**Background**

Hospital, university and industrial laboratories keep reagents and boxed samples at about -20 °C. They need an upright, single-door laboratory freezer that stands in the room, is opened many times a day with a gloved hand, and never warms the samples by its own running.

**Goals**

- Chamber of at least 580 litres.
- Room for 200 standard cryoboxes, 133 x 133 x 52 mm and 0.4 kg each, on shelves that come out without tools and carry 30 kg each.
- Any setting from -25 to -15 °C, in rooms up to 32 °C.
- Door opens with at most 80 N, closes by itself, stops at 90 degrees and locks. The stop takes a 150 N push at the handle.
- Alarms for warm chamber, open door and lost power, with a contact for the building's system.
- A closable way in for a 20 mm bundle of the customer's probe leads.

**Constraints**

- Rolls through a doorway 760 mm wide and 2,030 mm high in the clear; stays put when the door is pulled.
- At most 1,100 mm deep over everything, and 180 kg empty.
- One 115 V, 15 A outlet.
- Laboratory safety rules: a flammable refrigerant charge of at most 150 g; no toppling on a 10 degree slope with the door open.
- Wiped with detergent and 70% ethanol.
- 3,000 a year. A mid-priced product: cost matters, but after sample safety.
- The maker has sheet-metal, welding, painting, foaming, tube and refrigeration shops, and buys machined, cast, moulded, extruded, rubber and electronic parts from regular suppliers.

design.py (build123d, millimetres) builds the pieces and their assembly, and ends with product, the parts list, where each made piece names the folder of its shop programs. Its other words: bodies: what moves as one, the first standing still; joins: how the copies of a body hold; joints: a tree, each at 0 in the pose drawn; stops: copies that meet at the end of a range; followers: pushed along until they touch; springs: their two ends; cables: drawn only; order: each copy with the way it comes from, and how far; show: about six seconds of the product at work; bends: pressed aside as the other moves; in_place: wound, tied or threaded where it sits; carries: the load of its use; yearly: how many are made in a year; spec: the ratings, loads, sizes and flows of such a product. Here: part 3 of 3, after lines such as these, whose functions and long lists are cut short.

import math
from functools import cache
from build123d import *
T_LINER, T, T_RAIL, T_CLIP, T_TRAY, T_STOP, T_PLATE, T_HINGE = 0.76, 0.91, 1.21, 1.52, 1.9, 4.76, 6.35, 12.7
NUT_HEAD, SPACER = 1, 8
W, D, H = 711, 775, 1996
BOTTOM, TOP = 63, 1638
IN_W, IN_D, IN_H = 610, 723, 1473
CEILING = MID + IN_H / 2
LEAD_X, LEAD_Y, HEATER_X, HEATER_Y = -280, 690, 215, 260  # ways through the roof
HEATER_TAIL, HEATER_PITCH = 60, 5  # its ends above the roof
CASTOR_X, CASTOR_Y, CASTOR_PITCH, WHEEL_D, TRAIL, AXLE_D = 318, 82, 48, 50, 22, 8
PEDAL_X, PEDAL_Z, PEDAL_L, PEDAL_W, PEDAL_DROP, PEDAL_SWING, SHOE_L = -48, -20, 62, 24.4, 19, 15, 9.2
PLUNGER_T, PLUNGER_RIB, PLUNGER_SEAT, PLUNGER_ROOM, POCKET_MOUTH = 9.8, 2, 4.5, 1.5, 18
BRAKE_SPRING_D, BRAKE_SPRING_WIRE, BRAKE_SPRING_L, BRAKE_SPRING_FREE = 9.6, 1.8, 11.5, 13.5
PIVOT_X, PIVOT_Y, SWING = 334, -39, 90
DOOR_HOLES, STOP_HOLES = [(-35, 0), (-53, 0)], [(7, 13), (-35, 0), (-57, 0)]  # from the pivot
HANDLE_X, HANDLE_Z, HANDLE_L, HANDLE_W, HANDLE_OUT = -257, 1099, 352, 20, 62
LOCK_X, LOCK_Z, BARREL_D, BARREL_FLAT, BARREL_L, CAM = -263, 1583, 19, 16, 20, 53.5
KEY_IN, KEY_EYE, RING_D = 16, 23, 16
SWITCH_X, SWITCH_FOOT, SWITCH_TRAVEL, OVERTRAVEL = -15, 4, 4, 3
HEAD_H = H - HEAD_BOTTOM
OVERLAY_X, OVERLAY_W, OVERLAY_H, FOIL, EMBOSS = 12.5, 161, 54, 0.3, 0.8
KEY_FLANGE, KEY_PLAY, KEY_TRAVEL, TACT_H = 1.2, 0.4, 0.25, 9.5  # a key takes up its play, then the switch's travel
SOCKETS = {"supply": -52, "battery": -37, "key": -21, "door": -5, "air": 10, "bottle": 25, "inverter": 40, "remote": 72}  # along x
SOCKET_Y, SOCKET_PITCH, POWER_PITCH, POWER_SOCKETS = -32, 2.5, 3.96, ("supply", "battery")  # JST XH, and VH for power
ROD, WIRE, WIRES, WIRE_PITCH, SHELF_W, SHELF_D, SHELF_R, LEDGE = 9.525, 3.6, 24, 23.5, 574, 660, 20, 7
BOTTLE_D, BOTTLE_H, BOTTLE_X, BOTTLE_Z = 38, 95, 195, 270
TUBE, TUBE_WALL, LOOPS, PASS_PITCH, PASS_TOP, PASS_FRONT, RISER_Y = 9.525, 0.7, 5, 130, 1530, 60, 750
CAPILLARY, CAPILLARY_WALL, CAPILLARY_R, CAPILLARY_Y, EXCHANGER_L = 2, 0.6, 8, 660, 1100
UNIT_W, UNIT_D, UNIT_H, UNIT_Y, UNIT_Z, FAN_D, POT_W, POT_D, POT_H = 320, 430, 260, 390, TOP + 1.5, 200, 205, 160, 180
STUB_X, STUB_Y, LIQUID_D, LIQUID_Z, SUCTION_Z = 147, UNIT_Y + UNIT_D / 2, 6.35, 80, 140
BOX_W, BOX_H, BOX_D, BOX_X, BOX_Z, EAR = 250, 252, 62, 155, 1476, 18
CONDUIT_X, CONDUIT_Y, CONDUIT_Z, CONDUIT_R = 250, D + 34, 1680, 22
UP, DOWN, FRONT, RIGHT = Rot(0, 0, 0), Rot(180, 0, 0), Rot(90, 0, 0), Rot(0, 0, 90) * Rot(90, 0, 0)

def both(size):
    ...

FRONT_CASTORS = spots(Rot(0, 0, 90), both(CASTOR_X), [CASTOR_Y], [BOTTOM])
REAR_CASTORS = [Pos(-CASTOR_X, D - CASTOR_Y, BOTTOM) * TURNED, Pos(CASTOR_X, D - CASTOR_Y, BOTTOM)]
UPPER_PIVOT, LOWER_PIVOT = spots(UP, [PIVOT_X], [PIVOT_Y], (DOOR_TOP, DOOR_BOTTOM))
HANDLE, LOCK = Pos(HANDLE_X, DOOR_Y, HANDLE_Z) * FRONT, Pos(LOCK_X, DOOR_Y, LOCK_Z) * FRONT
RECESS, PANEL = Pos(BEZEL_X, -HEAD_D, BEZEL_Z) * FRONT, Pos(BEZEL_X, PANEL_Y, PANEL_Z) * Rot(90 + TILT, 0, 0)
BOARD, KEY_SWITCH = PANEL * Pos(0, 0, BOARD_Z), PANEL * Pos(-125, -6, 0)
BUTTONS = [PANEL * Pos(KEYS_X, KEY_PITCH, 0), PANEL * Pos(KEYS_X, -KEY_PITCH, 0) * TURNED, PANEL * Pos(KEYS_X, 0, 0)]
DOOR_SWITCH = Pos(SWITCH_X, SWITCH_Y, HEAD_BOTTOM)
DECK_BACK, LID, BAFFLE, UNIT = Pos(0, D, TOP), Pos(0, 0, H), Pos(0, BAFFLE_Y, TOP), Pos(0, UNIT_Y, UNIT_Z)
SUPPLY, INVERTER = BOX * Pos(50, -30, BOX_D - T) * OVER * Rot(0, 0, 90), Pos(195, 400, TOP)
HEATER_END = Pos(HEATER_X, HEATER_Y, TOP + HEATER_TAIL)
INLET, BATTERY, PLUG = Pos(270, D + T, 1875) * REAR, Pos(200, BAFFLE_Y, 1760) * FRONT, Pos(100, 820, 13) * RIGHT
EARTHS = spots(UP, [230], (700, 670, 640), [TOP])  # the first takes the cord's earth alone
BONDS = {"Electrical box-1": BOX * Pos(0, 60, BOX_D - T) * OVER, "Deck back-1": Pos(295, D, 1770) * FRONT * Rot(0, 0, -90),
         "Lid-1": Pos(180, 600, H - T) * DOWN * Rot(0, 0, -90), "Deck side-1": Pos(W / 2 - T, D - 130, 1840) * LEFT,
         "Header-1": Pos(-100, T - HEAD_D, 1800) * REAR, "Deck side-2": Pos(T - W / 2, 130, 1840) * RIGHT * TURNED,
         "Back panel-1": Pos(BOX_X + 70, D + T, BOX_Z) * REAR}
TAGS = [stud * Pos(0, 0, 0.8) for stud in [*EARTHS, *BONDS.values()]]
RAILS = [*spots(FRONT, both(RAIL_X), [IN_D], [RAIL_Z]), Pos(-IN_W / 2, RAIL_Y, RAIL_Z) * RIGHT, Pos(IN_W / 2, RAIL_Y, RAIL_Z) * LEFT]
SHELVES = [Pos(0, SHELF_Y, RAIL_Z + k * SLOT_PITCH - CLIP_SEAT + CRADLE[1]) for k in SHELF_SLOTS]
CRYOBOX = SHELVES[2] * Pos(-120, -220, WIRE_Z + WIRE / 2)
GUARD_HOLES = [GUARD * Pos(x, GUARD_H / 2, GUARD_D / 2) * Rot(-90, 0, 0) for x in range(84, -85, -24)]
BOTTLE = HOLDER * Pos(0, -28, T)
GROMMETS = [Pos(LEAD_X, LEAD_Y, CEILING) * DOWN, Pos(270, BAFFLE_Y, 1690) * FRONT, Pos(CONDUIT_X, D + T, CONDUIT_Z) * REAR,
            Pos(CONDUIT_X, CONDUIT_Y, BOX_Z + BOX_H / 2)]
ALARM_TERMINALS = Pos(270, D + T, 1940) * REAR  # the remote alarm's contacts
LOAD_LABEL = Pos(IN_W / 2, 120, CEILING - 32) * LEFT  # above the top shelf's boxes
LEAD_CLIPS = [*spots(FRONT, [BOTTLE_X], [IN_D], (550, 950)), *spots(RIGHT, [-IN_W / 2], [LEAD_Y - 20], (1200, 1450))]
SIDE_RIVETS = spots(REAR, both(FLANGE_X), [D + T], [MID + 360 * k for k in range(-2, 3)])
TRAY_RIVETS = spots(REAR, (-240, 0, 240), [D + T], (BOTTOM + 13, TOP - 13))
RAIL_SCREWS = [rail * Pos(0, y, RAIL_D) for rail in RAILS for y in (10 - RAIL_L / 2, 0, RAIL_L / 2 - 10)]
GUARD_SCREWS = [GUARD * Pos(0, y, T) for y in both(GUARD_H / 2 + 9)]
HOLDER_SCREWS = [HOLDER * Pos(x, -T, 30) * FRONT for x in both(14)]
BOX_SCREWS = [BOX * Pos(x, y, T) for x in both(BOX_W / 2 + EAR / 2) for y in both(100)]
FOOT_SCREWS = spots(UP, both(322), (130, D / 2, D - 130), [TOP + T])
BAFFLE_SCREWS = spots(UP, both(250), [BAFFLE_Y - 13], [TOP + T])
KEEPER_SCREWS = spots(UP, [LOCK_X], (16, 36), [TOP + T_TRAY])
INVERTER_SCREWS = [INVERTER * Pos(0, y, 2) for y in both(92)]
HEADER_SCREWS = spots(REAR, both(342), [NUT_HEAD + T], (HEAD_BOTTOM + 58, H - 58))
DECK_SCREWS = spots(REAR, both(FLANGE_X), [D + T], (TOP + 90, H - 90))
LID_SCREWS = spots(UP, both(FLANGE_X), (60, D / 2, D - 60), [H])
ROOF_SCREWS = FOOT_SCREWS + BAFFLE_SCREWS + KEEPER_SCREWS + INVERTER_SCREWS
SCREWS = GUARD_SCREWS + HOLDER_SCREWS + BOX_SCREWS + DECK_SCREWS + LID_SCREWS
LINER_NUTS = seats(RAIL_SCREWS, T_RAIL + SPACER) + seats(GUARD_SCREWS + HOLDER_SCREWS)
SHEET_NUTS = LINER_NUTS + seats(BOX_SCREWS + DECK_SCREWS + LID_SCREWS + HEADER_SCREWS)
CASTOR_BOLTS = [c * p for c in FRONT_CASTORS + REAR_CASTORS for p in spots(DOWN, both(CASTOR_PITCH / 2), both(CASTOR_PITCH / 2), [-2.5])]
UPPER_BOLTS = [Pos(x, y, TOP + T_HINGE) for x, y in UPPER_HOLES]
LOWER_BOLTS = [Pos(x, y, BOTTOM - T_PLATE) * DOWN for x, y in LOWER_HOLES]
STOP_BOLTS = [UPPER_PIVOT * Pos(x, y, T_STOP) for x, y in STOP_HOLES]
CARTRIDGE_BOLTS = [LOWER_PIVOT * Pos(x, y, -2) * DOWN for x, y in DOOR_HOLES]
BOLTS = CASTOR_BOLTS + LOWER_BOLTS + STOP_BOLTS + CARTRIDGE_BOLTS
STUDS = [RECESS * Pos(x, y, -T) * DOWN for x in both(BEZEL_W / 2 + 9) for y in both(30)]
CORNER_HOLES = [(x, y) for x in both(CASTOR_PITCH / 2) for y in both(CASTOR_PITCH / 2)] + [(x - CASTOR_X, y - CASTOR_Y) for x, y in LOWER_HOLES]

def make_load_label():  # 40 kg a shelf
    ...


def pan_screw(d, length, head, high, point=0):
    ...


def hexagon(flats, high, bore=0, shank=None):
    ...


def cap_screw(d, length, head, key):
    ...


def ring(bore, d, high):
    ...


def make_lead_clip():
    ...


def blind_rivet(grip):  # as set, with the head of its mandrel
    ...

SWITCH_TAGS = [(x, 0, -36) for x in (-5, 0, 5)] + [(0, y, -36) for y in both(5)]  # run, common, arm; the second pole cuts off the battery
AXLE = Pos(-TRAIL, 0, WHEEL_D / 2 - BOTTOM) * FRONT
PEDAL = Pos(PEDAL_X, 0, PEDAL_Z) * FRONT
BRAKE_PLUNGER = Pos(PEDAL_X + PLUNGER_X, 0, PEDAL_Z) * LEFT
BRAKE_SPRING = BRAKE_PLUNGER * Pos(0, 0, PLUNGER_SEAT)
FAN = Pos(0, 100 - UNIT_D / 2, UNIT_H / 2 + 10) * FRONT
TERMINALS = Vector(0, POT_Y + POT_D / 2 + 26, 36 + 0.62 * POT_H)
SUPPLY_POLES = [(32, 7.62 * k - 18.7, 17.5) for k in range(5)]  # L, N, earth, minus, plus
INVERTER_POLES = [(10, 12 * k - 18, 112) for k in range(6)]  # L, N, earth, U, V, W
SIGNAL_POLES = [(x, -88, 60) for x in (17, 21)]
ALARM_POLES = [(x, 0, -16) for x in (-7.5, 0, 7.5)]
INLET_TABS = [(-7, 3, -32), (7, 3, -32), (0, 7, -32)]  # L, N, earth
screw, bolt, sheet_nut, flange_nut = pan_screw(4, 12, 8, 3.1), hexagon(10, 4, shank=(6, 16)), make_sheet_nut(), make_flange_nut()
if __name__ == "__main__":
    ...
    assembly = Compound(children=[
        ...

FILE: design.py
        *[p * make_lead_clip() for p in LEAD_CLIPS],  # Lead clip
        LOAD_LABEL * make_load_label(),  # Load label-1
        *[p * blind_rivet(2 * T) for p in SIDE_RIVETS],  # Side rivet
        *[p * blind_rivet(T + T_TRAY) for p in TRAY_RIVETS],  # Tray rivet
        *[p * sheet_nut for p in SHEET_NUTS],  # Sheet nut
        *[p * Pos(0, 0, -T_RAIL - SPACER) * ring(4.3, 8, SPACER) for p in RAIL_SCREWS],  # Spacer
        *[p * pan_screw(4, 20, 8, 3.1) for p in RAIL_SCREWS],  # Rail screw
        *[p * pan_screw(4.2, 16, 8, 3.4, 3.4) for p in ROOF_SCREWS],  # Roof screw
        *[p * hexagon(10, 4, shank=(6, 25)) for p in UPPER_BOLTS],  # Hinge bolt
        *[p * cap_screw(4, 12, 7, 3) for p in HEADER_SCREWS],  # Header screw
        *[p * bolt for p in BOLTS],  # Bolt
        *[p * screw for p in SCREWS],  # Screw
    ])


# Words for product
X, Y, Z, NX, NY, NZ = [1, 0, 0], [0, 1, 0], [0, 0, 1], [-1, 0, 0], [0, -1, 0], [0, 0, -1]
GREY, WHITE, STEEL, STAINLESS = "#c6c8c0 paint", "white paint", "steel DC01", "stainless steel 304"


def at(place, *point):
    return list((place * Pos(*point or (0, 0, 0))).position)


def axis(place, sign=1):
    return list(Plane(place).z_dir * sign)


def copies(name, first, last=None):
    return [f"{name}-{k}" for k in (range(first, last + 1) if last else range(1, first + 1))]


def made(material, finish, *names, **more):
    return {name: {"folder": name.lower().replace(" ", "_"), "material": material, "finish": finish, **more} for name in names}


def unit(sold_as, *parts, **more):
    return {name: {"bought": sold_as, "material": material, "finish": finish, "grams": grams, **more} for name, material, finish, grams in parts}


def thread(male, d, pitch, start, end, places=((0, 0),)):
    return [{"male": male, "d": d, "pitch": pitch, "from": [x, y, start], "to": [x, y, end]} for x, y in places]


def put(names, way, travel=40, *further):
    names = [names] if isinstance(names, str) else names
    return {"put": names, "path": [list(Vector(way) * travel), *further]} if further else {"put": names, "from": way, "travel": travel}


def group(name, first, *steps):
    return {"group": name, "steps": [{"put": [first] if isinstance(first, str) else first}, *steps]}


def drive(places, *further, name="Screw", among=SCREWS):
    return put([f"{name}-{among.index(p) + 1}" for p in places], axis(places[0]), 20, *further)


def set_nuts(screws, way):
    """Rivet nuts are numbered as their screws stand in the list."""
    return put([f"Sheet nut-{(RAIL_SCREWS + SCREWS + HEADER_SCREWS).index(p) + 1}" for p in screws], way, 14)


def earth(panel):
    """A panel's own earth: stud, tag and nut."""
    k = list(BONDS).index(panel) + 1
    n = len(EARTHS) + k
    return [put(piece, axis(BONDS[panel]), 15) for piece in (f"Stud-{len(STUDS) + k}", f"Earth tag-{n}", f"Flange nut-{len(STUDS) + n}")]


def bolt_on(places):
    return drive(places, name="Bolt", among=BOLTS)


def hinge(name, on, place, span=None, sign=1, **more):
    return {"name": name, "type": "hinge", "on": on, "moves": name, "at": at(place), "axis": axis(place, sign), **({"range": span} if span else {}), **more}


def slide(name, on, place, span, sign=1, **more):
    return {**hinge(name, on, place, span, sign, **more), "type": "slide"}


def cable(colour, *points, d=None):
    """Mains and earth cores are 16 AWG, the rest 20 AWG; each is insulated for 300 V."""
    d = d or (2.4 if colour in ("black", "white", "green") else 1.8)
    p = [Vector(q) for q in points]
    ways = [((b - a).normalized() + (c - b).normalized()).normalized() for a, b, c in zip(p, p[1:], p[2:])]
    ways = [(p[1] - p[0]).normalized(), *ways, (p[-1] - p[-2]).normalized()]
    return {"d": d, "finish": f"{colour} plastic", "through": [["frame", list(q), list(w)] for q, w in zip(p, ways)]}


def leave(place, point, way, reach=14):
    """The first two points of a wire that starts on a terminal."""
    return [at(place, *point), at(place, *(Vector(point) + Vector(way) * reach))]


def socket(name, pin=0):
    pitch = POWER_PITCH if name in POWER_SOCKETS else SOCKET_PITCH
    return leave(BOARD, (SOCKETS[name] + pin * pitch, SOCKET_Y, 0), NZ, 25)[::-1]


def strand(k, points):
    """Wire k of a harness of eight."""
    a, b = 2.6 * math.cos(k * math.pi / 4), 2.6 * math.sin(k * math.pi / 4)
    return [Vector(p) + (a, b, b) for p in points]


ELBOW = [(CONDUIT_X, CONDUIT_Y - CONDUIT_R * (1 - math.cos(a)), CONDUIT_Z - CONDUIT_R * (1 - math.sin(a))) for a in (k * math.pi / 6 for k in range(4))]
OUT_OF_BOX = [at(GROMMETS[3], 0, 0, z) for z in (-45, -20, 10, 40)] + ELBOW + [at(GROMMETS[2], 0, 0, z) for z in (-5, -20, -40)]
TO_HEADER = [at(GROMMETS[1], 0, 0, z) for z in (-60, -20, 20, 60)]
LIVE, NEUTRAL, GROUND = (leave(INLET, tab, NZ, 25) for tab in INLET_TABS)
MOTOR = [[(190, 500 + 6 * k, 1830), (100, 570 + 6 * k, 1830), *leave(UNIT, TERMINALS + (21 - 14 * k, 0, 15), Y, 25)[::-1]] for k in range(4)]
CORD_TAG, LOAD_TAG, COVER_TAG, BOX_TAG, BACK_TAG, LID_TAG, RIGHT_TAG, HEADER_TAG, LEFT_TAG, PANEL_TAG = (leave(p, (18.2, 0, 2.5), X) for p in TAGS)
PSU, DRIVE = ([leave(place, pole, Z) for pole in poles] for place, poles in ((SUPPLY, SUPPLY_POLES), (INVERTER, INVERTER_POLES)))
CELL = [leave(BATTERY, (x, 25, 7), Y) for x in both(5)]
UP_TO_ROOF = lambda dx: [(LEAD_X + dx, LEAD_Y, z) for z in (CEILING - 45, CEILING - 15, TOP + 10, TOP + 25)] + [
    (LEAD_X + 40, LEAD_Y + 20 + dx, TOP + 50), (100, LEAD_Y + 20 + dx, TOP + 50), (220, 620 + dx, TOP + 50)]
WALL_X, WALL_Y = 6 - IN_W / 2, IN_D - 6
CABLES = [  # the harness's ties are left out
    cable("black", at(INLET, 0, -16, 17), at(INLET, 0, -50, 25), at(INLET, 0, -220, BOX_D + 10), at(INLET, 0, -530, BOX_D + 10),
          *[at(INLET, 0, -z, 50) for z in (700, 1000, 1300, 1600, 1760)], at(PLUG, 0, 0, 110), at(PLUG, 0, 0, 36), d=8.4),
    cable("black", *LIVE, *strand(0, OUT_OF_BOX[::-1]), *PSU[0][::-1]),
    cable("white", *NEUTRAL, *strand(1, OUT_OF_BOX[::-1]), *PSU[1][::-1]),
    cable("green", *GROUND, (285, 715, TOP + 60), *CORD_TAG[::-1]),
    cable("green", *LOAD_TAG, (285, 690, TOP + 25), *strand(2, OUT_OF_BOX[::-1]), *BOX_TAG[::-1]),
    cable("green", *BOX_TAG, *PSU[2][::-1]),
    cable("green", *BOX_TAG, *PANEL_TAG[::-1]),
    cable("green", *LOAD_TAG, (265, 660, TOP + 120), *MOTOR[3][1:]),
    cable("green", *LOAD_TAG, (275, 640, TOP + 110), (235, 410, 1790), *DRIVE[2][::-1]),
    cable("green", *COVER_TAG, (290, 680, TOP + 40), *BACK_TAG[::-1]),
    cable("green", *BACK_TAG, (300, 720, 1740), (300, 620, 1850), (200, 530, H - 40), *LID_TAG[::-1]),
    cable("green", *COVER_TAG, (300, 610, TOP + 60), (325, 580, 1800), *RIGHT_TAG[::-1]),
    cable("green", *RIGHT_TAG, (320, 540, 1800), *strand(6, TO_HEADER), (-120, 20, 1760), *HEADER_TAG[::-1]),
    cable("green", *HEADER_TAG, (-300, 20, 1800), *LEFT_TAG[::-1]),
    cable("black", *LIVE, (245, 560, 1850), (225, 385, 1810), *DRIVE[0][::-1]),
    cable("white", *NEUTRAL, (235, 560, 1850), (220, 398, 1810), *DRIVE[1][::-1]),
    *[cable("black", *DRIVE[3 + k], *MOTOR[k]) for k in range(3)],
    *[cable(colour, *DRIVE[k], (190 - 6 * k, 330, 1790), *leave(HEATER_END, (dx, 0, 24), Z)[::-1])
      for k, (colour, dx) in enumerate(zip(("black", "white"), both(HEATER_PITCH / 2)))],
    *[cable(colour, *PSU[4 - k], *strand(4 + k, OUT_OF_BOX + TO_HEADER), *socket("supply", k)) for k, colour in enumerate(("red", "blue"))],
    *[cable(colour, *leave(INVERTER, SIGNAL_POLES[k], NY), (255, 285 + 4 * k, 1695), *strand(k, TO_HEADER), *socket("inverter", k)) for k, colour in enumerate(("orange", "blue"))],
    *[cable("purple", *leave(ALARM_TERMINALS, pole, NZ), (310, 660, 1900 - 4 * k), (295, 400, 1740 - 4 * k), *strand(5.5 + k, TO_HEADER), *socket("remote", k))
      for k, pole in enumerate(ALARM_POLES)],
    cable("red", *leave(GUARD_HOLES[0], (0, 0, 8), Z), (WALL_X, 595, 660), (WALL_X, 660, 780), *[(WALL_X, LEAD_Y - 20, z) for z in range(850, 1501, 50)],
          *UP_TO_ROOF(-2.5), *strand(2, TO_HEADER), *socket("air"), d=3),
    cable("grey", *leave(BOTTLE, (0, 0, BOTTLE_H), Z), (BOTTLE_X, WALL_Y - 10, 396),
          *[(BOTTLE_X, WALL_Y, z) for z in (415, 430, *range(450, 1500, 100))],
          *[(x, WALL_Y - 4, 1520) for x in range(BOTTLE_X - 60, LEAD_X + 60, -70)], *UP_TO_ROOF(2.5), *strand(3, TO_HEADER), *socket("bottle"), d=3),
    cable("red", *CELL[0], *leave(KEY_SWITCH, SWITCH_TAGS[4], NZ)[::-1]),
    cable("red", *leave(KEY_SWITCH, SWITCH_TAGS[3], NZ), *socket("battery")),
    cable("blue", *CELL[1], *socket("battery", 1)),
    *[cable("yellow", *leave(KEY_SWITCH, tag, NZ), *socket("key", k)) for k, tag in enumerate(SWITCH_TAGS[:3])],
    *[cable("brown", *leave(DOOR_SWITCH, (0, y, 32), Z), *socket("door", k)) for k, y in enumerate(both(6))],
]

CASTORS = [(end, k, place) for end, places in (("Front", FRONT_CASTORS), ("Rear", REAR_CASTORS)) for k, place in enumerate(places, 1)]

KEYS = list(zip(("up key", "down key", "scan key"), ("Arrow key-1", "Arrow key-2", "Scan key-1"), copies("Tact plunger", 3), copies("Tact switch", 3), BUTTONS))
SEALS = [(f"{kind} gasket-{k}", f"{kind} magnet-{k}", f"{kind} retainer-{k}", way) for kind, way in (("Side", Z), ("End", X)) for k in (1, 2)]
RACKS = [(f"Shelf frame-{k + 1}", copies("Shelf bar", 2 * k + 1, 2 * k + 2), copies("Shelf wire", WIRES * k + 1, WIRES * (k + 1)),
          copies("Shelf clip", 4 * k + 1, 4 * k + 4)) for k in range(len(SHELVES))]
COIL = ["Evaporator inlet-1", *[c for pair in zip(copies("Coupling", LOOPS - 1), copies("Evaporator loop", LOOPS - 2) + ["Suction riser-1"]) for c in pair]]
CIRCUIT = ["Unit pipes-1", "Liquid reducer-1", "Capillary-1", "Inlet reducer-1", *COIL, "Accumulator-1", "Suction link-1", f"Coupling-{LOOPS}", "Unit pipes-1"]
NUT_SHEETS = [sheet for sheet, count in [("Roof-1", 6), ("Liner-1", len(LINER_NUTS)), ("Back panel-1", 4), ("Deck side-2", 2), ("Deck side-1", 2),
                                         ("Deck side-2", 3), ("Deck side-1", 3), ("Header end-2", 2), ("Header end-1", 2)] for _ in range(count)]
EARTH_STUDS = copies("Stud", len(STUDS) + len(BONDS) + 1, len(STUDS) + len(BONDS) + len(EARTHS))
BREAKERS, SIDE_PANELS = copies("Side breaker", 2) + copies("End breaker", 2), copies("Side panel", 2)
DOOR_BOLTS = [f"Bolt-{BOLTS.index(p) + 1}" for p in STOP_BOLTS + CARTRIDGE_BOLTS]
LOCK_SET, MAINS_UNIT = "cam lock 19 x 20, cam 53.5, 2 keys", "caged switching supply 115 V to 12 V, 25 W, 78 x 51 x 28"
KEY_SET, COOLER = "key switch 19 mm, 2 poles, 3 positions, 12 V, with key", "variable-speed air-cooled condensing set, R290, 115 V, 300 W at -30 C"
SPEED_UNIT = "compressor inverter 115 V, 500 W, fused, with isolated frequency input, in its case"
BRAKED_CASTOR = (f"fixed castor, fork welded to its plate, with extended brake pedal, 40 N, over centre on a compression spring (wire {BRAKE_SPRING_WIRE}, outer {BRAKE_SPRING_D}, "
                 f"free length {BRAKE_SPRING_FREE}, 3 active coils, ends ground, 75 N/mm), 50 x 22 nylon, axle {AXLE_D}, plate 60 x 60, 200 kg")
OUT = axis(PANEL)
IN = axis(PANEL, -1)

product = {
    "name": "Upright -20 C laboratory freezer, 650 L",
    "yearly": 3000,
    "pieces": {
        **made(STEEL, GREY, "Base", "Side panel", "Roof", "Back panel", "Door pan", "Keeper", "Deck side", "Deck back", "Lid", "Header",
                             "Header end", "Electrical box"),
        **made(STEEL, WHITE, "Liner", "Liner floor", "Liner ceiling", "Probe guard"),
        **made("mild steel S235", WHITE, "Shelf frame", "Shelf bar", "Shelf wire"),
        **made("galvanised steel DX51D", "zinc steel", "Baffle", "Lock cover", "Handle plate", "Door stiffener"),
        **made(STAINLESS, "stainless steel", "Standard", "Shelf clip", "Bottle holder"),
        **made("mild steel S235", "black paint", "Lower hinge"),
        **made("steel C45", "black paint", "Upper hinge", "Stop plate"),
        **made("PVC", "white plastic", "Side breaker", "End breaker"),
        **made("PVC", "#77787c plastic", "Side retainer", "End retainer"),
        **made("TPE", "#77787c plastic", "Side gasket", "End gasket"),
        **made("copper", "copper", "Evaporator inlet", "Evaporator loop", "Suction riser", "Suction link", "Capillary"),
        **made("ABS", "#8cc8f0 plastic", "Arrow key", "Scan key"),
        **made("mild steel S235", "zinc steel", "Corner plate", threads=thread(False, 6, 1, *both(T_PLATE / 2), CORNER_HOLES)),
        **made("mild steel S235", "zinc steel", "Door plate", threads=thread(False, 6, 1, 0, T_PLATE, DOOR_HOLES)),
        **made("mild steel S235", "zinc steel", "Stop backing", threads=thread(False, 6, 1, 0, T_PLATE, STOP_HOLES)),
        **made("alloy steel 42CrMo4", "blackened steel", "Pivot pin"),
        **made("ABS", "white plastic", "Door skin"),
        **made("aluminium A356", "#dcdeda paint", "Handle"),
        **made("rubber EPDM", "#2c2e42 rubber", "Grip"),
        **made("ABS", "white plastic", "Port sleeve"),
        **made("silicone", "white rubber", "Port plug"),
        **made("ABS", "#2f5fae plastic", "Bezel"),
        **made("acrylic", "#232a22 plastic", "Window"),
        **made("PET", "clear", "Overlay", flexible=True),
        **made("FR4", "green", "Control board"),
        **made("foam", "#e8dca8 foam", "Cabinet foam", "Door foam"),  # rigid polyurethane of 40 kg/m3, foamed in place
        **unit("flexible magnet strip 9.5 x 2.5", ("Side magnet", "ferrite rubber", "black", 135)),
        **unit("flexible magnet strip 9.5 x 2.5, short", ("End magnet", "ferrite rubber", "black", 57)),
        **unit("frame heater wire 115 V 25 W, self-limiting, with cold tails", ("Frame heater", "pvc", "white plastic", 75)),
        **unit("sealed in-line crimp connector, 2 poles, 5 pitch, 300 V", ("Heater connector", "PBT-GF30 V0", "black plastic", 6)),
        **unit("polyurethane seam sealant, food grade, to -40 C", ("Liner seal", "polyurethane", "white rubber", 38)),
        **unit("closed-cell foam bung 27 x 35", ("Port bung", "foam rubber", "black foam", 1)),
        **unit("closed-cell foam bung 17 x 7", ("Lock bung", "foam rubber", "black foam", 0.1)),
        **unit("snap-in hole plug 14, 1 mm panel", ("Hole plug", "LDPE", "white plastic", 0.5), flexible=True),
        **unit("pressure relief port with sprung flap, 30 x 55", ("Relief port", "ABS", "white plastic", 25)),
        **unit("NTC air probe 10k, 6 x 45, moulded, snap-in", ("Air probe", "TPE", "black plastic", 2)),
        **unit("NTC probe 10k in a 60 ml glycol bottle", ("Probe bottle", "HDPE", "white plastic", 90)),
        **unit("cryobox 133 x 133 x 52, full", ("Cryobox", "PC", "white plastic", 400), prop=True),
        **unit(LOCK_SET, ("Lock plug", "zinc die-cast", "chrome", 17), ("Lock cam", "zinc steel", "zinc steel", 17), ("Door key", "brass", "nickel", 7)),
        **unit(LOCK_SET, ("Lock barrel", "zinc die-cast", "chrome", 22), threads=thread(True, BARREL_D, 1, 0, -BARREL_L)),
        **unit(LOCK_SET, ("Lock nut", "zinc steel", "zinc steel", 3), threads=thread(False, BARREL_D, 1, 0, 3)),
        **unit("spare key for the cam lock", ("Spare key", "brass", "nickel", 7)),
        **unit("split key ring 16, inside 13.2, wire 1.4 x 1, 3.6 kg", ("Key ring", "spring steel", "nickel", 1)),
        **unit(KEY_SET, ("Key switch plug", "zinc die-cast", "black", 15), ("Panel key", "brass", "nickel", 7)),
        **unit(KEY_SET, ("Key switch", "zinc die-cast", "black", 30), threads=thread(True, BARREL_D, 1, 0, -30)),
        **unit(KEY_SET, ("Key switch nut", "zinc steel", "zinc steel", 3), threads=thread(False, BARREL_D, 1, 0, 3)),
        **unit("self-closing spring hinge cartridge, 5 N m, without hold-open",
               ("Spring cartridge", "zinc steel", "zinc steel", 260), ("Cartridge spindle", "steel", "zinc steel", 70)),
        **unit("flanged composite bush 10 x 12 x 7, flange 18", ("Bush", "mild steel strip with sintered bronze and PTFE lining", "tin-plated steel", 2.9)),
        **unit("hardened dowel pin 10 m6 x 24, steel, ISO 8734", ("Stop pin", "hardened steel, 60 HRC", "ground steel", 14.8)),
        **unit(BRAKED_CASTOR, ("Front castor plate", "zinc steel", "zinc steel", 100),
               ("Front castor fork", "zinc steel", "black", 138), ("Front castor wheel", "pa6", "black plastic", 44), ("Front castor pedal", "zinc steel", "black", 55),
               ("Front castor plunger", "hardened steel", "blackened steel", 18), ("Front castor spring", "spring steel", "zinc steel", 2.4)),
        **unit(f"swivel castor, 50 x 22 nylon, axle {AXLE_D}, plate 60 x 60, 200 kg", ("Rear castor plate", "zinc steel", "zinc steel", 100),
               ("Rear castor fork", "zinc steel", "black", 68), ("Rear castor wheel", "pa6", "black plastic", 44)),
        **unit(COOLER, ("Condenser", "zinc steel", "zinc steel", 6350), ("Fan", "aluminium", "aluminium", 120),
               ("Compressor", "mild steel S235", "black steel", 9000), ("Compressor terminals", "pa6", "black plastic", 110),
               ("Unit pipes", "copper", "copper", 530)),
        **unit("copper capillary reducer 6.35 x 2", ("Liquid reducer", "copper", "copper", 3)),
        **unit("copper capillary reducer 9.53 x 2", ("Inlet reducer", "copper", "copper", 4)),
        **unit("copper solder coupling 9.53", ("Coupling", "copper", "copper", 4)),
        **unit("self-adhesive aluminium foil disc 30", ("Pour seal", "aluminium", "aluminium", 0.5)),
        **unit("upright copper suction accumulator 40 x 200, with standpipe", ("Accumulator", "copper", "copper", 160)),
        **unit("self-adhesive closed-cell insulating tape 3 x 50, 1 m", ("Inlet wrap", "foam rubber", "black foam", 5)),
        **unit("self-adhesive closed-cell insulating tape 3 x 50, 0.5 m", ("Suction wrap", "foam rubber", "black foam", 4)),
        **unit("butyl sealing putty", ("Lead seal", "butyl rubber", "grey rubber", 3)),
        **unit("butyl damping pad 50 x 18", ("Capillary pad", "butyl rubber", "grey rubber", 12)),
        **unit("self-adhesive foam sealing strip 10 x 12", ("Duct seal", "foam rubber", "black foam", 8)),
        **unit("self-adhesive cable clip 15 x 15, for 3 mm", ("Lead clip", "pa6", "white plastic", 0.7)),
        **unit("self-adhesive polyester label 120 x 40, for -40 C, printed with the limit of 40 kg a shelf", ("Load label", "PET", "white plastic", 1.3)),
        **unit("corrugated nylon conduit 15.8 x 12", ("Conduit", "pa6", "black plastic", 5)),
        **unit("washable mesh air filter 620 x 175 in a frame of magnet strip", ("Air filter", "ferrite magnet and nylon mesh", "black", 140)),
        **unit("long-stem SMD tact switch 6 x 6 x 9.5, 1.6 N", ("Tact switch", "pa6", "black plastic", 0.3), ("Tact plunger", "pa6", "black plastic", 0.1)),
        **unit("snap-in refrigerator door switch, sprung wedge, 12 V", ("Door switch", "pa6", "white plastic", 8), ("Door switch wedge", "pa6", "white plastic", 2)),
        **unit("rechargeable NiMH battery pack 8.4 V 700 mAh, with resettable fuse, in a self-adhesive holder", ("Alarm battery", "ABS", "black plastic", 100)),
        **unit(MAINS_UNIT, ("Power supply", "aluminium", "aluminium", 160), threads=thread(False, 3, 0.5, 0, 5, [(x, 0) for x in both(27.5)])),
        **unit(MAINS_UNIT, ("Supply terminals", "pa6", "black plastic", 10)),
        **unit(SPEED_UNIT, ("Inverter", "aluminium", "aluminium", 650), ("Inverter terminals", "pa6", "black plastic", 25),
               ("Inverter socket", "pa6", "white plastic", 1)),
        **unit("snap-in feed-through terminal block, 3 poles, 30 V, 1 mm panel", ("Alarm terminals", "pa6", "green plastic", 9)),
        **unit("IEC appliance inlet C14, 10 A, with slow 10 A fuse, snap-in, 1 mm panel", ("Mains inlet", "pa6", "black plastic", 17)),
        **unit("IEC cord connector C13, angled", ("Cord connector", "pvc", "black plastic", 30)),
        **unit("angled moulded plug NEMA 5-15P on a 3 m cord SJT 16/3, 13 A", ("Mains plug", "pvc", "grey plastic", 27)),
        **unit("earth ring tag M4, crimped, for 1.5 to 2.5 mm2", ("Earth tag", "copper", "tin", 0.8)),
        **unit("weld stud M4 x 12, ISO 13918 PT, steel 4.8, copper plated", ("Stud", "steel", "copper", 1.3), threads=thread(True, 4, 0.7, 0.8, 12)),
        **unit("serrated flange nut M4, class 8, zinc plated", ("Flange nut", "zinc steel", "zinc steel", 1.5), threads=thread(False, 4, 0.7, 0, 4.6)),
        **unit("blind rivet nut M4, flat head, sheet 0.5-3, steel", ("Sheet nut", "zinc steel", "zinc steel", 1.4), threads=thread(False, 4, 0.7, -5.5, -10)),
        **unit("steel blind rivet 4 x 6 with its mandrel, grip 1 to 2.5", ("Side rivet", "mild steel", "zinc steel", 1.1), set=True),
        **unit("steel blind rivet 4 x 8 with its mandrel, grip 2.5 to 4.5", ("Tray rivet", "mild steel", "zinc steel", 1.3), set=True),
        **unit("round spacer M4 x 8, bore 4.3, outside 8, nylon", ("Spacer", "pa6", "white plastic", 0.3)),
        **unit("blind rivet nut M8, flat head, sheet 0.5-3, steel", ("Rivet nut", "zinc steel", "zinc steel", 6.7), threads=thread(False, 8, 1.25, -8.5, -16.5)),
        **unit("push-in rubber grommet 20 x 15, 1 mm panel", ("Grommet", "rubber", "black rubber", 1.5), flexible=True),
        **unit("push-in rubber grommet 20 x 15, 2 mm panel", ("Roof grommet", "rubber", "black rubber", 1.7), flexible=True),
        **{name: {"bought": size} for name, size in {
            "Screw": "ISO7045 M4x12", "Rail screw": "ISO7045 M4x20", "Roof screw": "TAPPING 4.2x16", "Board screw": "TAPPING 2.9x9.5",
            "Bolt": "ISO4017 M6x16", "Hinge bolt": "ISO4017 M6x25", "Unit bolt": "ISO4017 M8x20", "Handle screw": "ISO7045 M5x16",  # set with thread locker
            "Header screw": "ISO4762 M4x12", "Supply screw": "ISO7045 M3x4", "Thrust washer": "NYLON M10"}.items()},
    },
    "bodies": {
        "frame": ["Base-1"],
        "door": ["Door pan-1", "Door skin-1", "Door foam-1", "Pour seal-2", "Door plate-1", "Stop backing-1", *[c for seal in SEALS for c in seal[:3]], "Handle-1", "Grip-1",
                 "Handle plate-1", *copies("Handle screw", 2), "Lock cover-1", "Lock barrel-1", "Lock nut-1", "Stop plate-1", "Bush-1",
                 "Spring cartridge-1", *copies("Door stiffener", 2), *copies("Hole plug", 3), "Lock bung-1", *DOOR_BOLTS],
        "lock": ["Lock plug-1", "Lock cam-1"],
        "door key": ["Door key-1", "Key ring-1", "Spare key-1"],  # ring and spare key dangle
        "key switch": ["Key switch plug-1", "Panel key-1", "Key ring-2"],  # the key also pulls out, and its ring dangles
        "door switch": ["Door switch wedge-1"],
        "cryobox": ["Cryobox-1"],
        "fan": ["Fan-1"],
        **{name: [key] for name, key, *_ in KEYS},
        **{f"{name} switch": [plunger] for name, _, plunger, *_ in KEYS},
        **{f"{end} wheel {k}": [f"{end} castor wheel-{k}"] for end, k, _ in CASTORS},
        **{f"Rear fork {k}": [f"Rear castor fork-{k}"] for k in (1, 2)},
        **{f"brake {k}": [f"Front castor pedal-{k}"] for k in (1, 2)},
        **{f"brake plunger {k}": [f"Front castor plunger-{k}"] for k in (1, 2)},
    },
    "joins": [
        *[[side, tray, "weld"] for side in SIDE_PANELS for tray in ("Base-1", "Roof-1")],  # spot welds
        *[[plate, "Base-1" if k < 4 else "Roof-1", "glue"] for k, plate in enumerate(copies("Corner plate", 5))],  # taped in before foaming
        ["Liner floor-1", "Liner-1", "weld"], ["Liner ceiling-1", "Liner-1", "weld"],  # unbroken laser seams, from outside
        *[[strip, edge, "snap"] for strip, edge in zip(BREAKERS, (*SIDE_PANELS, "Roof-1", "Base-1"))],
        *[[a, b, "glue"] for a in BREAKERS[:2] for b in BREAKERS[2:]],  # mitres, solvent-cemented
        *[["Liner seal-1", piece, "glue"] for piece in ("Liner-1", "Liner floor-1", "Liner ceiling-1", *BREAKERS)],
        *[[piece, "Cabinet foam-1", "glue"] for piece in (*SIDE_PANELS, "Base-1", "Roof-1", "Back panel-1", "Liner-1", "Liner floor-1", "Liner ceiling-1",
                                                         *BREAKERS, *COIL[::2], "Frame heater-1", "Port sleeve-1", "Relief port-1")],
        # the foil tape that holds evaporator and heater until they are foamed in is left out
        *[[piece, "Door foam-1", "glue"] for piece in ("Door pan-1", "Door skin-1", *copies("Door stiffener", 2))],  # the foam bonds to what it touches
        *[[piece, "Door pan-1", "glue"] for piece in ("Door plate-1", "Stop backing-1", "Handle plate-1", "Lock cover-1", "Door skin-1", *copies("Door stiffener", 2))],
        *[[plug, "Door skin-1", "snap"] for plug in copies("Hole plug", 3)], ["Lock bung-1", "Door foam-1", "press"],
        *[join for gasket, _, retainer, _ in SEALS for join in ([retainer, "Door skin-1", "glue"], [gasket, retainer, "snap"])],
        *[[a, b, "weld"] for a in copies("Side gasket", 2) for b in copies("End gasket", 2)],  # mitres, heat-welded
        *[[rod, frame, "weld"] for frame, bars, wires, _ in RACKS for rod in bars + wires],  # resistance welds
        *[[wire, bar, "weld"] for _, bars, wires, _ in RACKS for wire in wires for bar in bars],
        *[[frame, clip, "rests"] for frame, *_, clips in RACKS for clip in clips],
        *[[clip, f"Standard-{k}", "rests"] for *_, clips in RACKS for k, clip in enumerate(clips, 1)],  # hooked in their slots
        ["Port plug-1", "Port sleeve-1", "press"], ["Port bung-1", "Port sleeve-1", "press"], ["Heater connector-1", "Frame heater-1", "crimp"],
        ["Air probe-1", "Probe guard-1", "snap"], ["Probe bottle-1", "Bottle holder-1", "rests"],
        ["Grip-1", "Handle-1", "overmould"], ["Bush-1", "Stop plate-1", "press"],
        ["Pivot pin-1", "Upper hinge-1", "press"], ["Stop pin-1", "Upper hinge-1", "press"],  # with retaining compound
        *[[f"Front castor fork-{k}", f"Front castor plate-{k}", "weld"] for k in (1, 2)],  # bought so; only the rear pair steers
        ["Key ring-1", "Door key-1", "linked"], ["Spare key-1", "Key ring-1", "linked"], ["Key ring-2", "Panel key-1", "linked"],
        *[[nut, sheet, "press"] for nut, sheet in zip(copies("Rivet nut", 6) + copies("Sheet nut", len(SHEET_NUTS)), NUT_SHEETS)],  # upset behind the sheet
        ["Inlet wrap-1", "Evaporator inlet-1", "glue"], ["Suction wrap-1", "Accumulator-1", "glue"],
        ["Capillary-1", "Suction riser-1", "solder"], ["Capillary pad-1", "Roof-1", "glue"],
        *[[seal, grommet, "glue"] for seal, grommet in zip(copies("Lead seal", 3), ["Grommet-1", *copies("Roof grommet", 2)])],
        ["Load label-1", "Liner-1", "glue"], *[[clip, "Liner-1", "glue"] for clip in copies("Lead clip", len(LEAD_CLIPS))], ["Conduit-1", "Grommet-3", "press"], ["Conduit-1", "Grommet-4", "press"],
        *[[a, b, "solder"] for a, b in zip(CIRCUIT, CIRCUIT[1:])],  # torch brazes with phosphor-copper rod
        ["Pour seal-1", "Back panel-1", "glue"], ["Pour seal-2", "Door pan-1", "glue"],
        ["Air filter-1", "Lid-1", "magnet"], ["Duct seal-1", "Baffle-1", "glue"], ["Alarm battery-1", "Baffle-1", "glue"],
        *[[piece, "Header-1", "weld"] for piece in copies("Header end", 2) + copies("Stud", 4)],
        *[[f"Stud-{k}", panel, "weld"] for k, panel in enumerate(BONDS, len(STUDS) + 1)], *[[stud, "Roof-1", "weld"] for stud in EARTH_STUDS],
        ["Window-1", "Bezel-1", "glue"], ["Overlay-1", "Bezel-1", "glue"], *[[switch, "Control board-1", "solder"] for switch in copies("Tact switch", 3)],
        ["Door switch-1", "Header-1", "snap"], ["Mains inlet-1", "Deck back-1", "snap"], ["Alarm terminals-1", "Deck back-1", "snap"],
        ["Cord connector-1", "Mains inlet-1", "press"],  # held by its sprung contacts
        *[[grommet, panel, "snap"] for grommet, panel in zip(copies("Grommet", 4) + copies("Roof grommet", 2),
                                                             ("Liner ceiling-1", "Baffle-1", "Deck back-1", "Electrical box-1", "Roof-1", "Roof-1"))],
    ],
    "joints": [
        hinge("door", "frame", LOWER_PIVOT, [0, SWING], holds_by=["Spring cartridge-1", "Cartridge spindle-1"]),
        hinge("lock", "door", LOCK, [0, 90], holds_by=["Lock barrel-1", "Lock plug-1"]),
        slide("door key", "lock", LOCK, [0, KEY_IN + 2], loose=True),
        hinge("key switch", "frame", KEY_SWITCH, [0, 90], -1, holds_by=["Key switch-1", "Key switch plug-1"]),
        slide("door switch", "frame", DOOR_SWITCH, [-SWITCH_TRAVEL, OVERTRAVEL]),
        slide("cryobox", "frame", CRYOBOX * FRONT, [0, 900], loose=True, after={"door": SWING}),
        hinge("fan", "frame", UNIT * FAN),
        *[slide(name, "frame", place, [0, KEY_PLAY + KEY_TRAVEL], -1) for name, *_, place in KEYS],
        *[slide(f"{name} switch", "frame", place, [0, KEY_TRAVEL], -1) for name, *_, place in KEYS],
        *[hinge(f"Rear fork {k}", "frame", place) for _, k, place in CASTORS[2:]],
        *[hinge(f"{end} wheel {k}", f"Rear fork {k}" if end == "Rear" else "frame", place * AXLE) for end, k, place in CASTORS],
        *[hinge(f"brake {k}", "frame", place * PEDAL, [0, PEDAL_SWING], holds_by=[f"Front castor plunger-{k}", f"Front castor pedal-{k}"]) for _, k, place in CASTORS[:2]],
        *[slide(f"brake plunger {k}", "frame", place * BRAKE_PLUNGER, [0, PLUNGER_ROOM]) for _, k, place in CASTORS[:2]],
    ],
    "stops": [
        {"joint": "door", "at": 0, "between": ["End gasket-1", "Roof-1"]},
        {"joint": "door", "at": SWING, "between": ["Stop plate-1", "Stop pin-1"]},
        *[{"joint": "door switch", "at": end, "between": ["Door switch wedge-1", "Door switch-1"]} for end in (-SWITCH_TRAVEL, OVERTRAVEL)],
        *[{"joint": name, "at": 0, "between": [key, "Bezel-1"]} for name, key, *_ in KEYS],
        *[{"joint": f"{name} switch", "at": KEY_TRAVEL, "between": [plunger, switch]} for name, _, plunger, switch, _ in KEYS],
        *[{"joint": f"brake {k}", "at": end, "between": [f"Front castor pedal-{k}", f"Front castor {part}-{k}"]}
          for k in (1, 2) for end, part in ((0, "fork"), (PEDAL_SWING, "wheel"))],
        *[{"joint": f"brake plunger {k}", "at": PLUNGER_ROOM, "between": [f"Front castor plunger-{k}", f"Front castor fork-{k}"]} for k in (1, 2)],
    ],
    "followers": [{"joint": "door switch", "between": ["Door switch wedge-1", "Door pan-1", "Door skin-1"], "toward": -1},
                  *[{"joint": f"{name} switch", "between": [plunger, key], "toward": -1} for name, key, plunger, *_ in KEYS],
                  *[{"joint": f"brake plunger {k}", "between": [f"Front castor plunger-{k}", f"Front castor pedal-{k}"], "toward": -1} for k in (1, 2)]],
    "springs": [{"copy": f"Front castor spring-{k}", "from": ["frame", at(place * BRAKE_SPRING, 0, 0, BRAKE_SPRING_L)],
                 "to": [f"brake plunger {k}", at(place * BRAKE_SPRING)]} for _, k, place in CASTORS[:2]],
    "bends": [[gasket, face] for (gasket, *_), face in zip(SEALS, (*SIDE_PANELS, "Roof-1", "Base-1"))],
    "cables": CABLES,
    "order": [
        # shell
        {"put": ["Base-1"]}, put("Side panel-1", X, 60), put("Side panel-2", NX, 60), put("Roof-1", Z, 60), put(EARTH_STUDS, Z),
        put(copies("Corner plate", 4), Z), put("Corner plate-5", NZ), put(copies("Rivet nut", 4), Z),
        {"put": ["Frame heater-1"], "in_place": "threaded"},  # laid behind the flanges, its ends through the roof
        *[put(breaker, NY, 60) for breaker in BREAKERS],
        # liner and foam; the cabinet lies on its face, and the liner stands in the breakers' slots
        group("evaporator", COIL[0], *[put(piece, X) for piece in COIL[1:]], put("Inlet reducer-1", Z), put("Capillary-1", Z, EXCHANGER_L + 100)),
        group("liner", "Liner-1", put("Liner floor-1", NZ), put("Liner ceiling-1", Z), put("@evaporator", Y, D), put("Grommet-1", NZ),
              set_nuts(RAIL_SCREWS[:6] + HOLDER_SCREWS, NY), set_nuts(RAIL_SCREWS[6:9] + GUARD_SCREWS, X), set_nuts(RAIL_SCREWS[9:], NX)),
        put("@liner", Y, D), put(copies("Roof grommet", 2), Z, HEATER_TAIL + 10), put("Lead seal-3", Z, HEATER_TAIL + 10), put("Heater connector-1", Z),
        group("back panel", "Back panel-1", *earth("Back panel-1")), put("@back panel", Y), put(copies("Rivet nut", 5, 6), Y),
        put(copies("Side rivet", len(SIDE_RIVETS)) + copies("Tray rivet", len(TRAY_RIVETS)), Y), set_nuts(BOX_SCREWS, Y),
        put(["Port sleeve-1", "Relief port-1"], Y, 70), {"put": ["Cabinet foam-1"], "in_place": "poured"}, put("Port bung-1", Y, 70),
        put(["Pour seal-1", "Port plug-1"], Y), {"put": ["Liner seal-1"], "in_place": "poured"},
        # refrigerant circuit
        put(["Accumulator-1", "Capillary pad-1"], Z), put("Suction link-1", Z), put(["Liquid reducer-1", f"Coupling-{LOOPS}"], NY),
        put(["Condenser-1", "Fan-1", "Compressor-1", "Compressor terminals-1", "Unit pipes-1"], NY, 30), put(copies("Unit bolt", 4), Z, 22),
        {"put": ["Inlet wrap-1", "Suction wrap-1"], "in_place": "wound"},
        # chamber
        *[step for k, rail in enumerate(RAILS) for step in (
            put(copies("Spacer", 3 * k + 1, 3 * k + 3), axis(rail)), put(f"Standard-{k + 1}", axis(rail)), put(copies("Rail screw", 3 * k + 1, 3 * k + 3), axis(rail), 24))],
        group("guard", "Probe guard-1", put("Air probe-1", Z, 50)), put("@guard", X), drive(GUARD_SCREWS, [40, 0, 0], [0, -D, 0]),
        put("Bottle holder-1", NY), drive(HOLDER_SCREWS), put("Probe bottle-1", Z, 70),
        put(copies("Lead clip", 2), NY), put(copies("Lead clip", 3, 4), X), put("Load label-1", NX), put("Lead seal-1", NZ), put("Lead seal-2", Z),  # kneaded round the leads
        *[{"put": [rack[3][k] for rack in RACKS], "path": [[0, 0, 5.5], list(Vector(axis(rail)) * 20)]} for k, rail in enumerate(RAILS)],
        *[step for frame, bars, wires, _ in RACKS for step in (
            group(frame[:-2] + frame[-1], frame, put(bars, Z), put(wires, Z)), {"put": [f"@{frame[:-2]}{frame[-1]}"], "path": [[0, 0, 8], [0, -D, 0]]})],
        put("Cryobox-1", NY, 300),
        # door
        *[group(f"seal {k}", gasket, put(magnet, way, IN_H + 100)) for k, (gasket, magnet, _, way) in enumerate(SEALS)],
        group("gasket", "@seal 0", put("@seal 2", Z), put("@seal 3", NZ), put("@seal 1", NX)),
        group("handle", "Handle-1", put("Grip-1", Y, 70)),  # moulded on
        group("door", "Door pan-1", put("Stop backing-1", NZ), put("Door plate-1", Z), put("Door stiffener-1", NX, 20, [0, 60, 0]), put("Door stiffener-2", X, 20, [0, 60, 0]),
              put("Handle plate-1", Y), put("Lock cover-1", Y, 8, [0, 0, -14], [0, 50, 0]),
              put("Door skin-1", Y), {"put": ["Door foam-1"], "in_place": "poured"}, put("Pour seal-2", NZ),
              # all that wears goes in after the foam, and comes out again
              put("@handle", NY), put(copies("Handle screw", 2), Y, 80), put(["Lock barrel-1", "Lock plug-1", "Door key-1"], NY),
              put("Lock nut-1", Y, BARREL_L, [0, 0, 24], [0, -8, 0], [0, 0, 40]), put("Lock cam-1", Y, 1, [0, 0, 24], [0, -8, 0], [0, 0, 40]),
              put("Spare key-1", NY), {"put": ["Key ring-1"], "in_place": "opened"}, put("Lock bung-1", Y), put(copies("Hole plug", 3), Y),
              put(["Spring cartridge-1", "Cartridge spindle-1"], NZ, 170), bolt_on(CARTRIDGE_BOLTS), put("Stop plate-1", Z), put("Bush-1", Z), bolt_on(STOP_BOLTS),
              *[put(seal[2], Y) for seal in SEALS], put("@gasket", Y)),
        put("@door", NY, 100), put("Thrust washer-1", NZ), put("Lower hinge-1", NZ), bolt_on(LOWER_BOLTS),
        group("upper hinge", "Upper hinge-1", put(["Pivot pin-1", "Stop pin-1"], NZ)), put("@upper hinge", Z), put(copies("Hinge bolt", 3), Z),
        put("Keeper-1", Z), drive(KEEPER_SCREWS, name="Roof screw", among=ROOF_SCREWS),
        *[put([f"{end} castor {part}-{k}" for part in ("plate", "fork", "wheel", "pedal", "plunger", "spring")[:6 if end == "Front" else 3]], NZ) for end, k, _ in CASTORS],
        bolt_on(CASTOR_BOLTS),
        # electrics, deck and header
        put(copies("Earth tag", 3), Z), put(copies("Flange nut", 5, 7), Z),
        put(["Inverter-1", "Inverter terminals-1", "Inverter socket-1"], Z), drive(INVERTER_SCREWS, name="Roof screw", among=ROOF_SCREWS),
        group("baffle", "Baffle-1", put("Duct seal-1", Y), put(["Alarm battery-1", "Grommet-2"], NY)),
        put("@baffle", NY, 20, [0, 0, H - TOP]), drive(BAFFLE_SCREWS, name="Roof screw", among=ROOF_SCREWS),
        group("right side", "Deck side-1", *earth("Deck side-1"), set_nuts(DECK_SCREWS[2:], Y), set_nuts(LID_SCREWS[3:], Z)),
        group("left side", "Deck side-2", *earth("Deck side-2"), set_nuts(DECK_SCREWS[:2], Y), set_nuts(LID_SCREWS[:3], Z)),
        put("@right side", X, 60), put("@left side", NX, 60), drive(FOOT_SCREWS, name="Roof screw", among=ROOF_SCREWS),
        group("board", "Control board-1", *[put([switch, plunger], OUT) for _, _, plunger, switch, _ in KEYS]),
        group("panel", "Bezel-1", put("Overlay-1", OUT), put("Window-1", IN), put([key for _, key, *_ in KEYS], IN), put("@board", IN), put(copies("Board screw", 4), IN),
              put(["Key switch-1", "Key switch plug-1", "Panel key-1"], OUT, 60), put("Key switch nut-1", IN), {"put": ["Key ring-2"], "in_place": "opened"}),
        group("header", "Header-1", put("Header end-1", X), put("Header end-2", NX), put(copies("Stud", 4), Y, 20, [-40, 0, 0], [0, 120, 0]), *earth("Header-1"),
              *[put(what, Y, 20, [-40, 0, 0], [0, 120, 0]) for what in ("@panel", copies("Flange nut", 4))],
              set_nuts(HEADER_SCREWS, Y), put(["Door switch-1", "Door switch wedge-1"], NZ)),
        put("@header", NY, 120), *[put(copies("Header screw", k, k + 1), Y, 20, [dx, 0, 0], [0, 0, HEAD_H]) for k, dx in ((1, 40), (3, -40))],
        group("back", "Deck back-1", *earth("Deck back-1"), put(["Mains inlet-1", "Grommet-3", "Alarm terminals-1"], Y)), put("@back", Y), drive(DECK_SCREWS),
        group("box", "Electrical box-1", *earth("Electrical box-1"), put(["Power supply-1", "Supply terminals-1"], NY, 70),
              put(copies("Supply screw", 2), Y), put("Grommet-4", Z), put("Conduit-1", Z)),
        put("@box", Y), drive(BOX_SCREWS),
        group("lid", "Lid-1", *earth("Lid-1")), put("@lid", Z), drive(LID_SCREWS), put("Air filter-1", Z), put(["Cord connector-1", "Mains plug-1"], Y),
    ],
    "show": [{"move": {"key switch": 90}, "seconds": 0.6}, {"light": True, "seconds": 0.3}, {"move": {"lock": 90}, "seconds": 0.4},
             {"move": {"lock": 0}, "seconds": 0.4}, {"move": {"door": SWING, "fan": 720}, "seconds": 1.6}, {"move": {"cryobox": 200}, "seconds": 0.7},
             {"move": {"cryobox": 0}, "seconds": 0.7}, {"move": {"door": 0, "fan": 1440}, "seconds": 1.6}],
    "carries": [{"on": wires, "newtons": 392} for _, _, wires, _ in RACKS],
    "spec": {
        "size": [W, 960, H], "volts": 115, "watts": 330, "hot": {"Frame heater-1": 45}, "range_c": [-25, 32], "meets": ["water", "ethanol"],
        "flows": [{"of": "propane", "bar": 20.7, "in": [-STUB_X, STUB_Y + 2, UNIT_Z + LIQUID_Z], "out": [STUB_X, STUB_Y + 20, UNIT_Z + SUCTION_Z],
                   "bore": CAPILLARY - 2 * CAPILLARY_WALL}],
        "loads": [{"joint": "door", "newtons": 150}, {"on": "Handle-1", "newtons": 150, "way": NY, "at": at(HANDLE, 0, 0, HANDLE_OUT)},
                  {"in": "Evaporator loop-1", "bar": 20.7}],
        "acts": [
            {"act": "turn the panel key to run and arm", "joint": "key switch", "from": 0, "to": 90, "grip": "Panel key-1", "at": at(KEY_SWITCH, 0, 0, 17),
             "hold": "Base-1", "by": ["detents of the bought switch"], "curve": [[0, 0], [15, 120], [45, 20], [60, 120], [90, 20]], "source": "estimated"},
            {"act": "key press", "joint": "up key", "from": 0, "to": KEY_PLAY + KEY_TRAVEL, "grip": "Arrow key-1", "at": at(BUTTONS[0], 0, 0, EMBOSS), "hold": "Base-1",
             "by": ["snap dome of the bought switch"], "curve": [[0, 0], [KEY_PLAY, 0], [KEY_PLAY + 0.15, 1.6], [KEY_PLAY + 0.2, 0.9], [KEY_PLAY + KEY_TRAVEL, 2.5]], "source": "switch rating"},
            {"act": "put in the door key", "joint": "door key", "from": KEY_IN + 2, "to": 0, "grip": "Door key-1", "at": at(LOCK, 0, 0, 17), "hold": "Base-1",
             "by": ["sprung wafers of the bought lock"], "curve": [[KEY_IN + 2, 0], [12, 2], [3, 4], [0, 3]], "source": "estimated"},
            {"act": "unlock the door", "joint": "lock", "from": 90, "to": 0, "grip": "Door key-1", "at": at(LOCK, 0, 0, 17), "hold": "Base-1",
             "by": ["wafers and grease of the bought lock"], "curve": [[90, 150], [75, 80], [0, 80]], "source": "estimated"},
            {"act": "door", "joint": "door", "from": 0, "to": SWING, "grip": "Handle-1", "at": at(HANDLE, 0, 0, HANDLE_OUT - 8), "hold": "Base-1",
             "by": [*copies("Side magnet", 2), *copies("End magnet", 2), "suction", "spring of the bought cartridge"],
             "curve": [[0, 0], [0.7, 55], [1.5, 10], [5, 8], [SWING, 10]], "source": "worked from an estimated 20 N a metre of magnet, and 5 N m at 0.59 m"},
            {"act": "take out a cryobox", "joint": "cryobox", "from": 0, "to": 300, "grip": "Cryobox-1", "at": at(CRYOBOX, 0, -40, 26), "hold": "Base-1",
             "by": [["Cryobox-1", "Shelf wire-56"]], "curve": [[0, 1.5], [300, 1.2]], "source": "worked"},
            {"act": "let the door close", "joint": "door", "from": SWING, "to": 0, "grip": "Handle-1", "at": at(HANDLE, 0, 0, HANDLE_OUT - 8), "hold": "Base-1",
             "by": ["spring of the bought cartridge"], "curve": [[SWING, -8], [5, -6], [0, 0]], "source": "worked from 5 N m at 0.59 m"},
            {"act": "set a castor brake", "joint": "brake 2", "from": 0, "to": PEDAL_SWING, "grip": "Front castor pedal-2", "at": at(FRONT_CASTORS[1] * PEDAL, 8 - PEDAL_L, -PEDAL_DROP, 0),
             "hold": "Base-1", "by": ["Front castor spring-2", ["Front castor plunger-2", "Front castor pedal-2"]],
             "curve": [[0, 40], [4, 22], [9, 0], [13, -15], [PEDAL_SWING, -20]], "source": "worked"},
        ],
    },
}
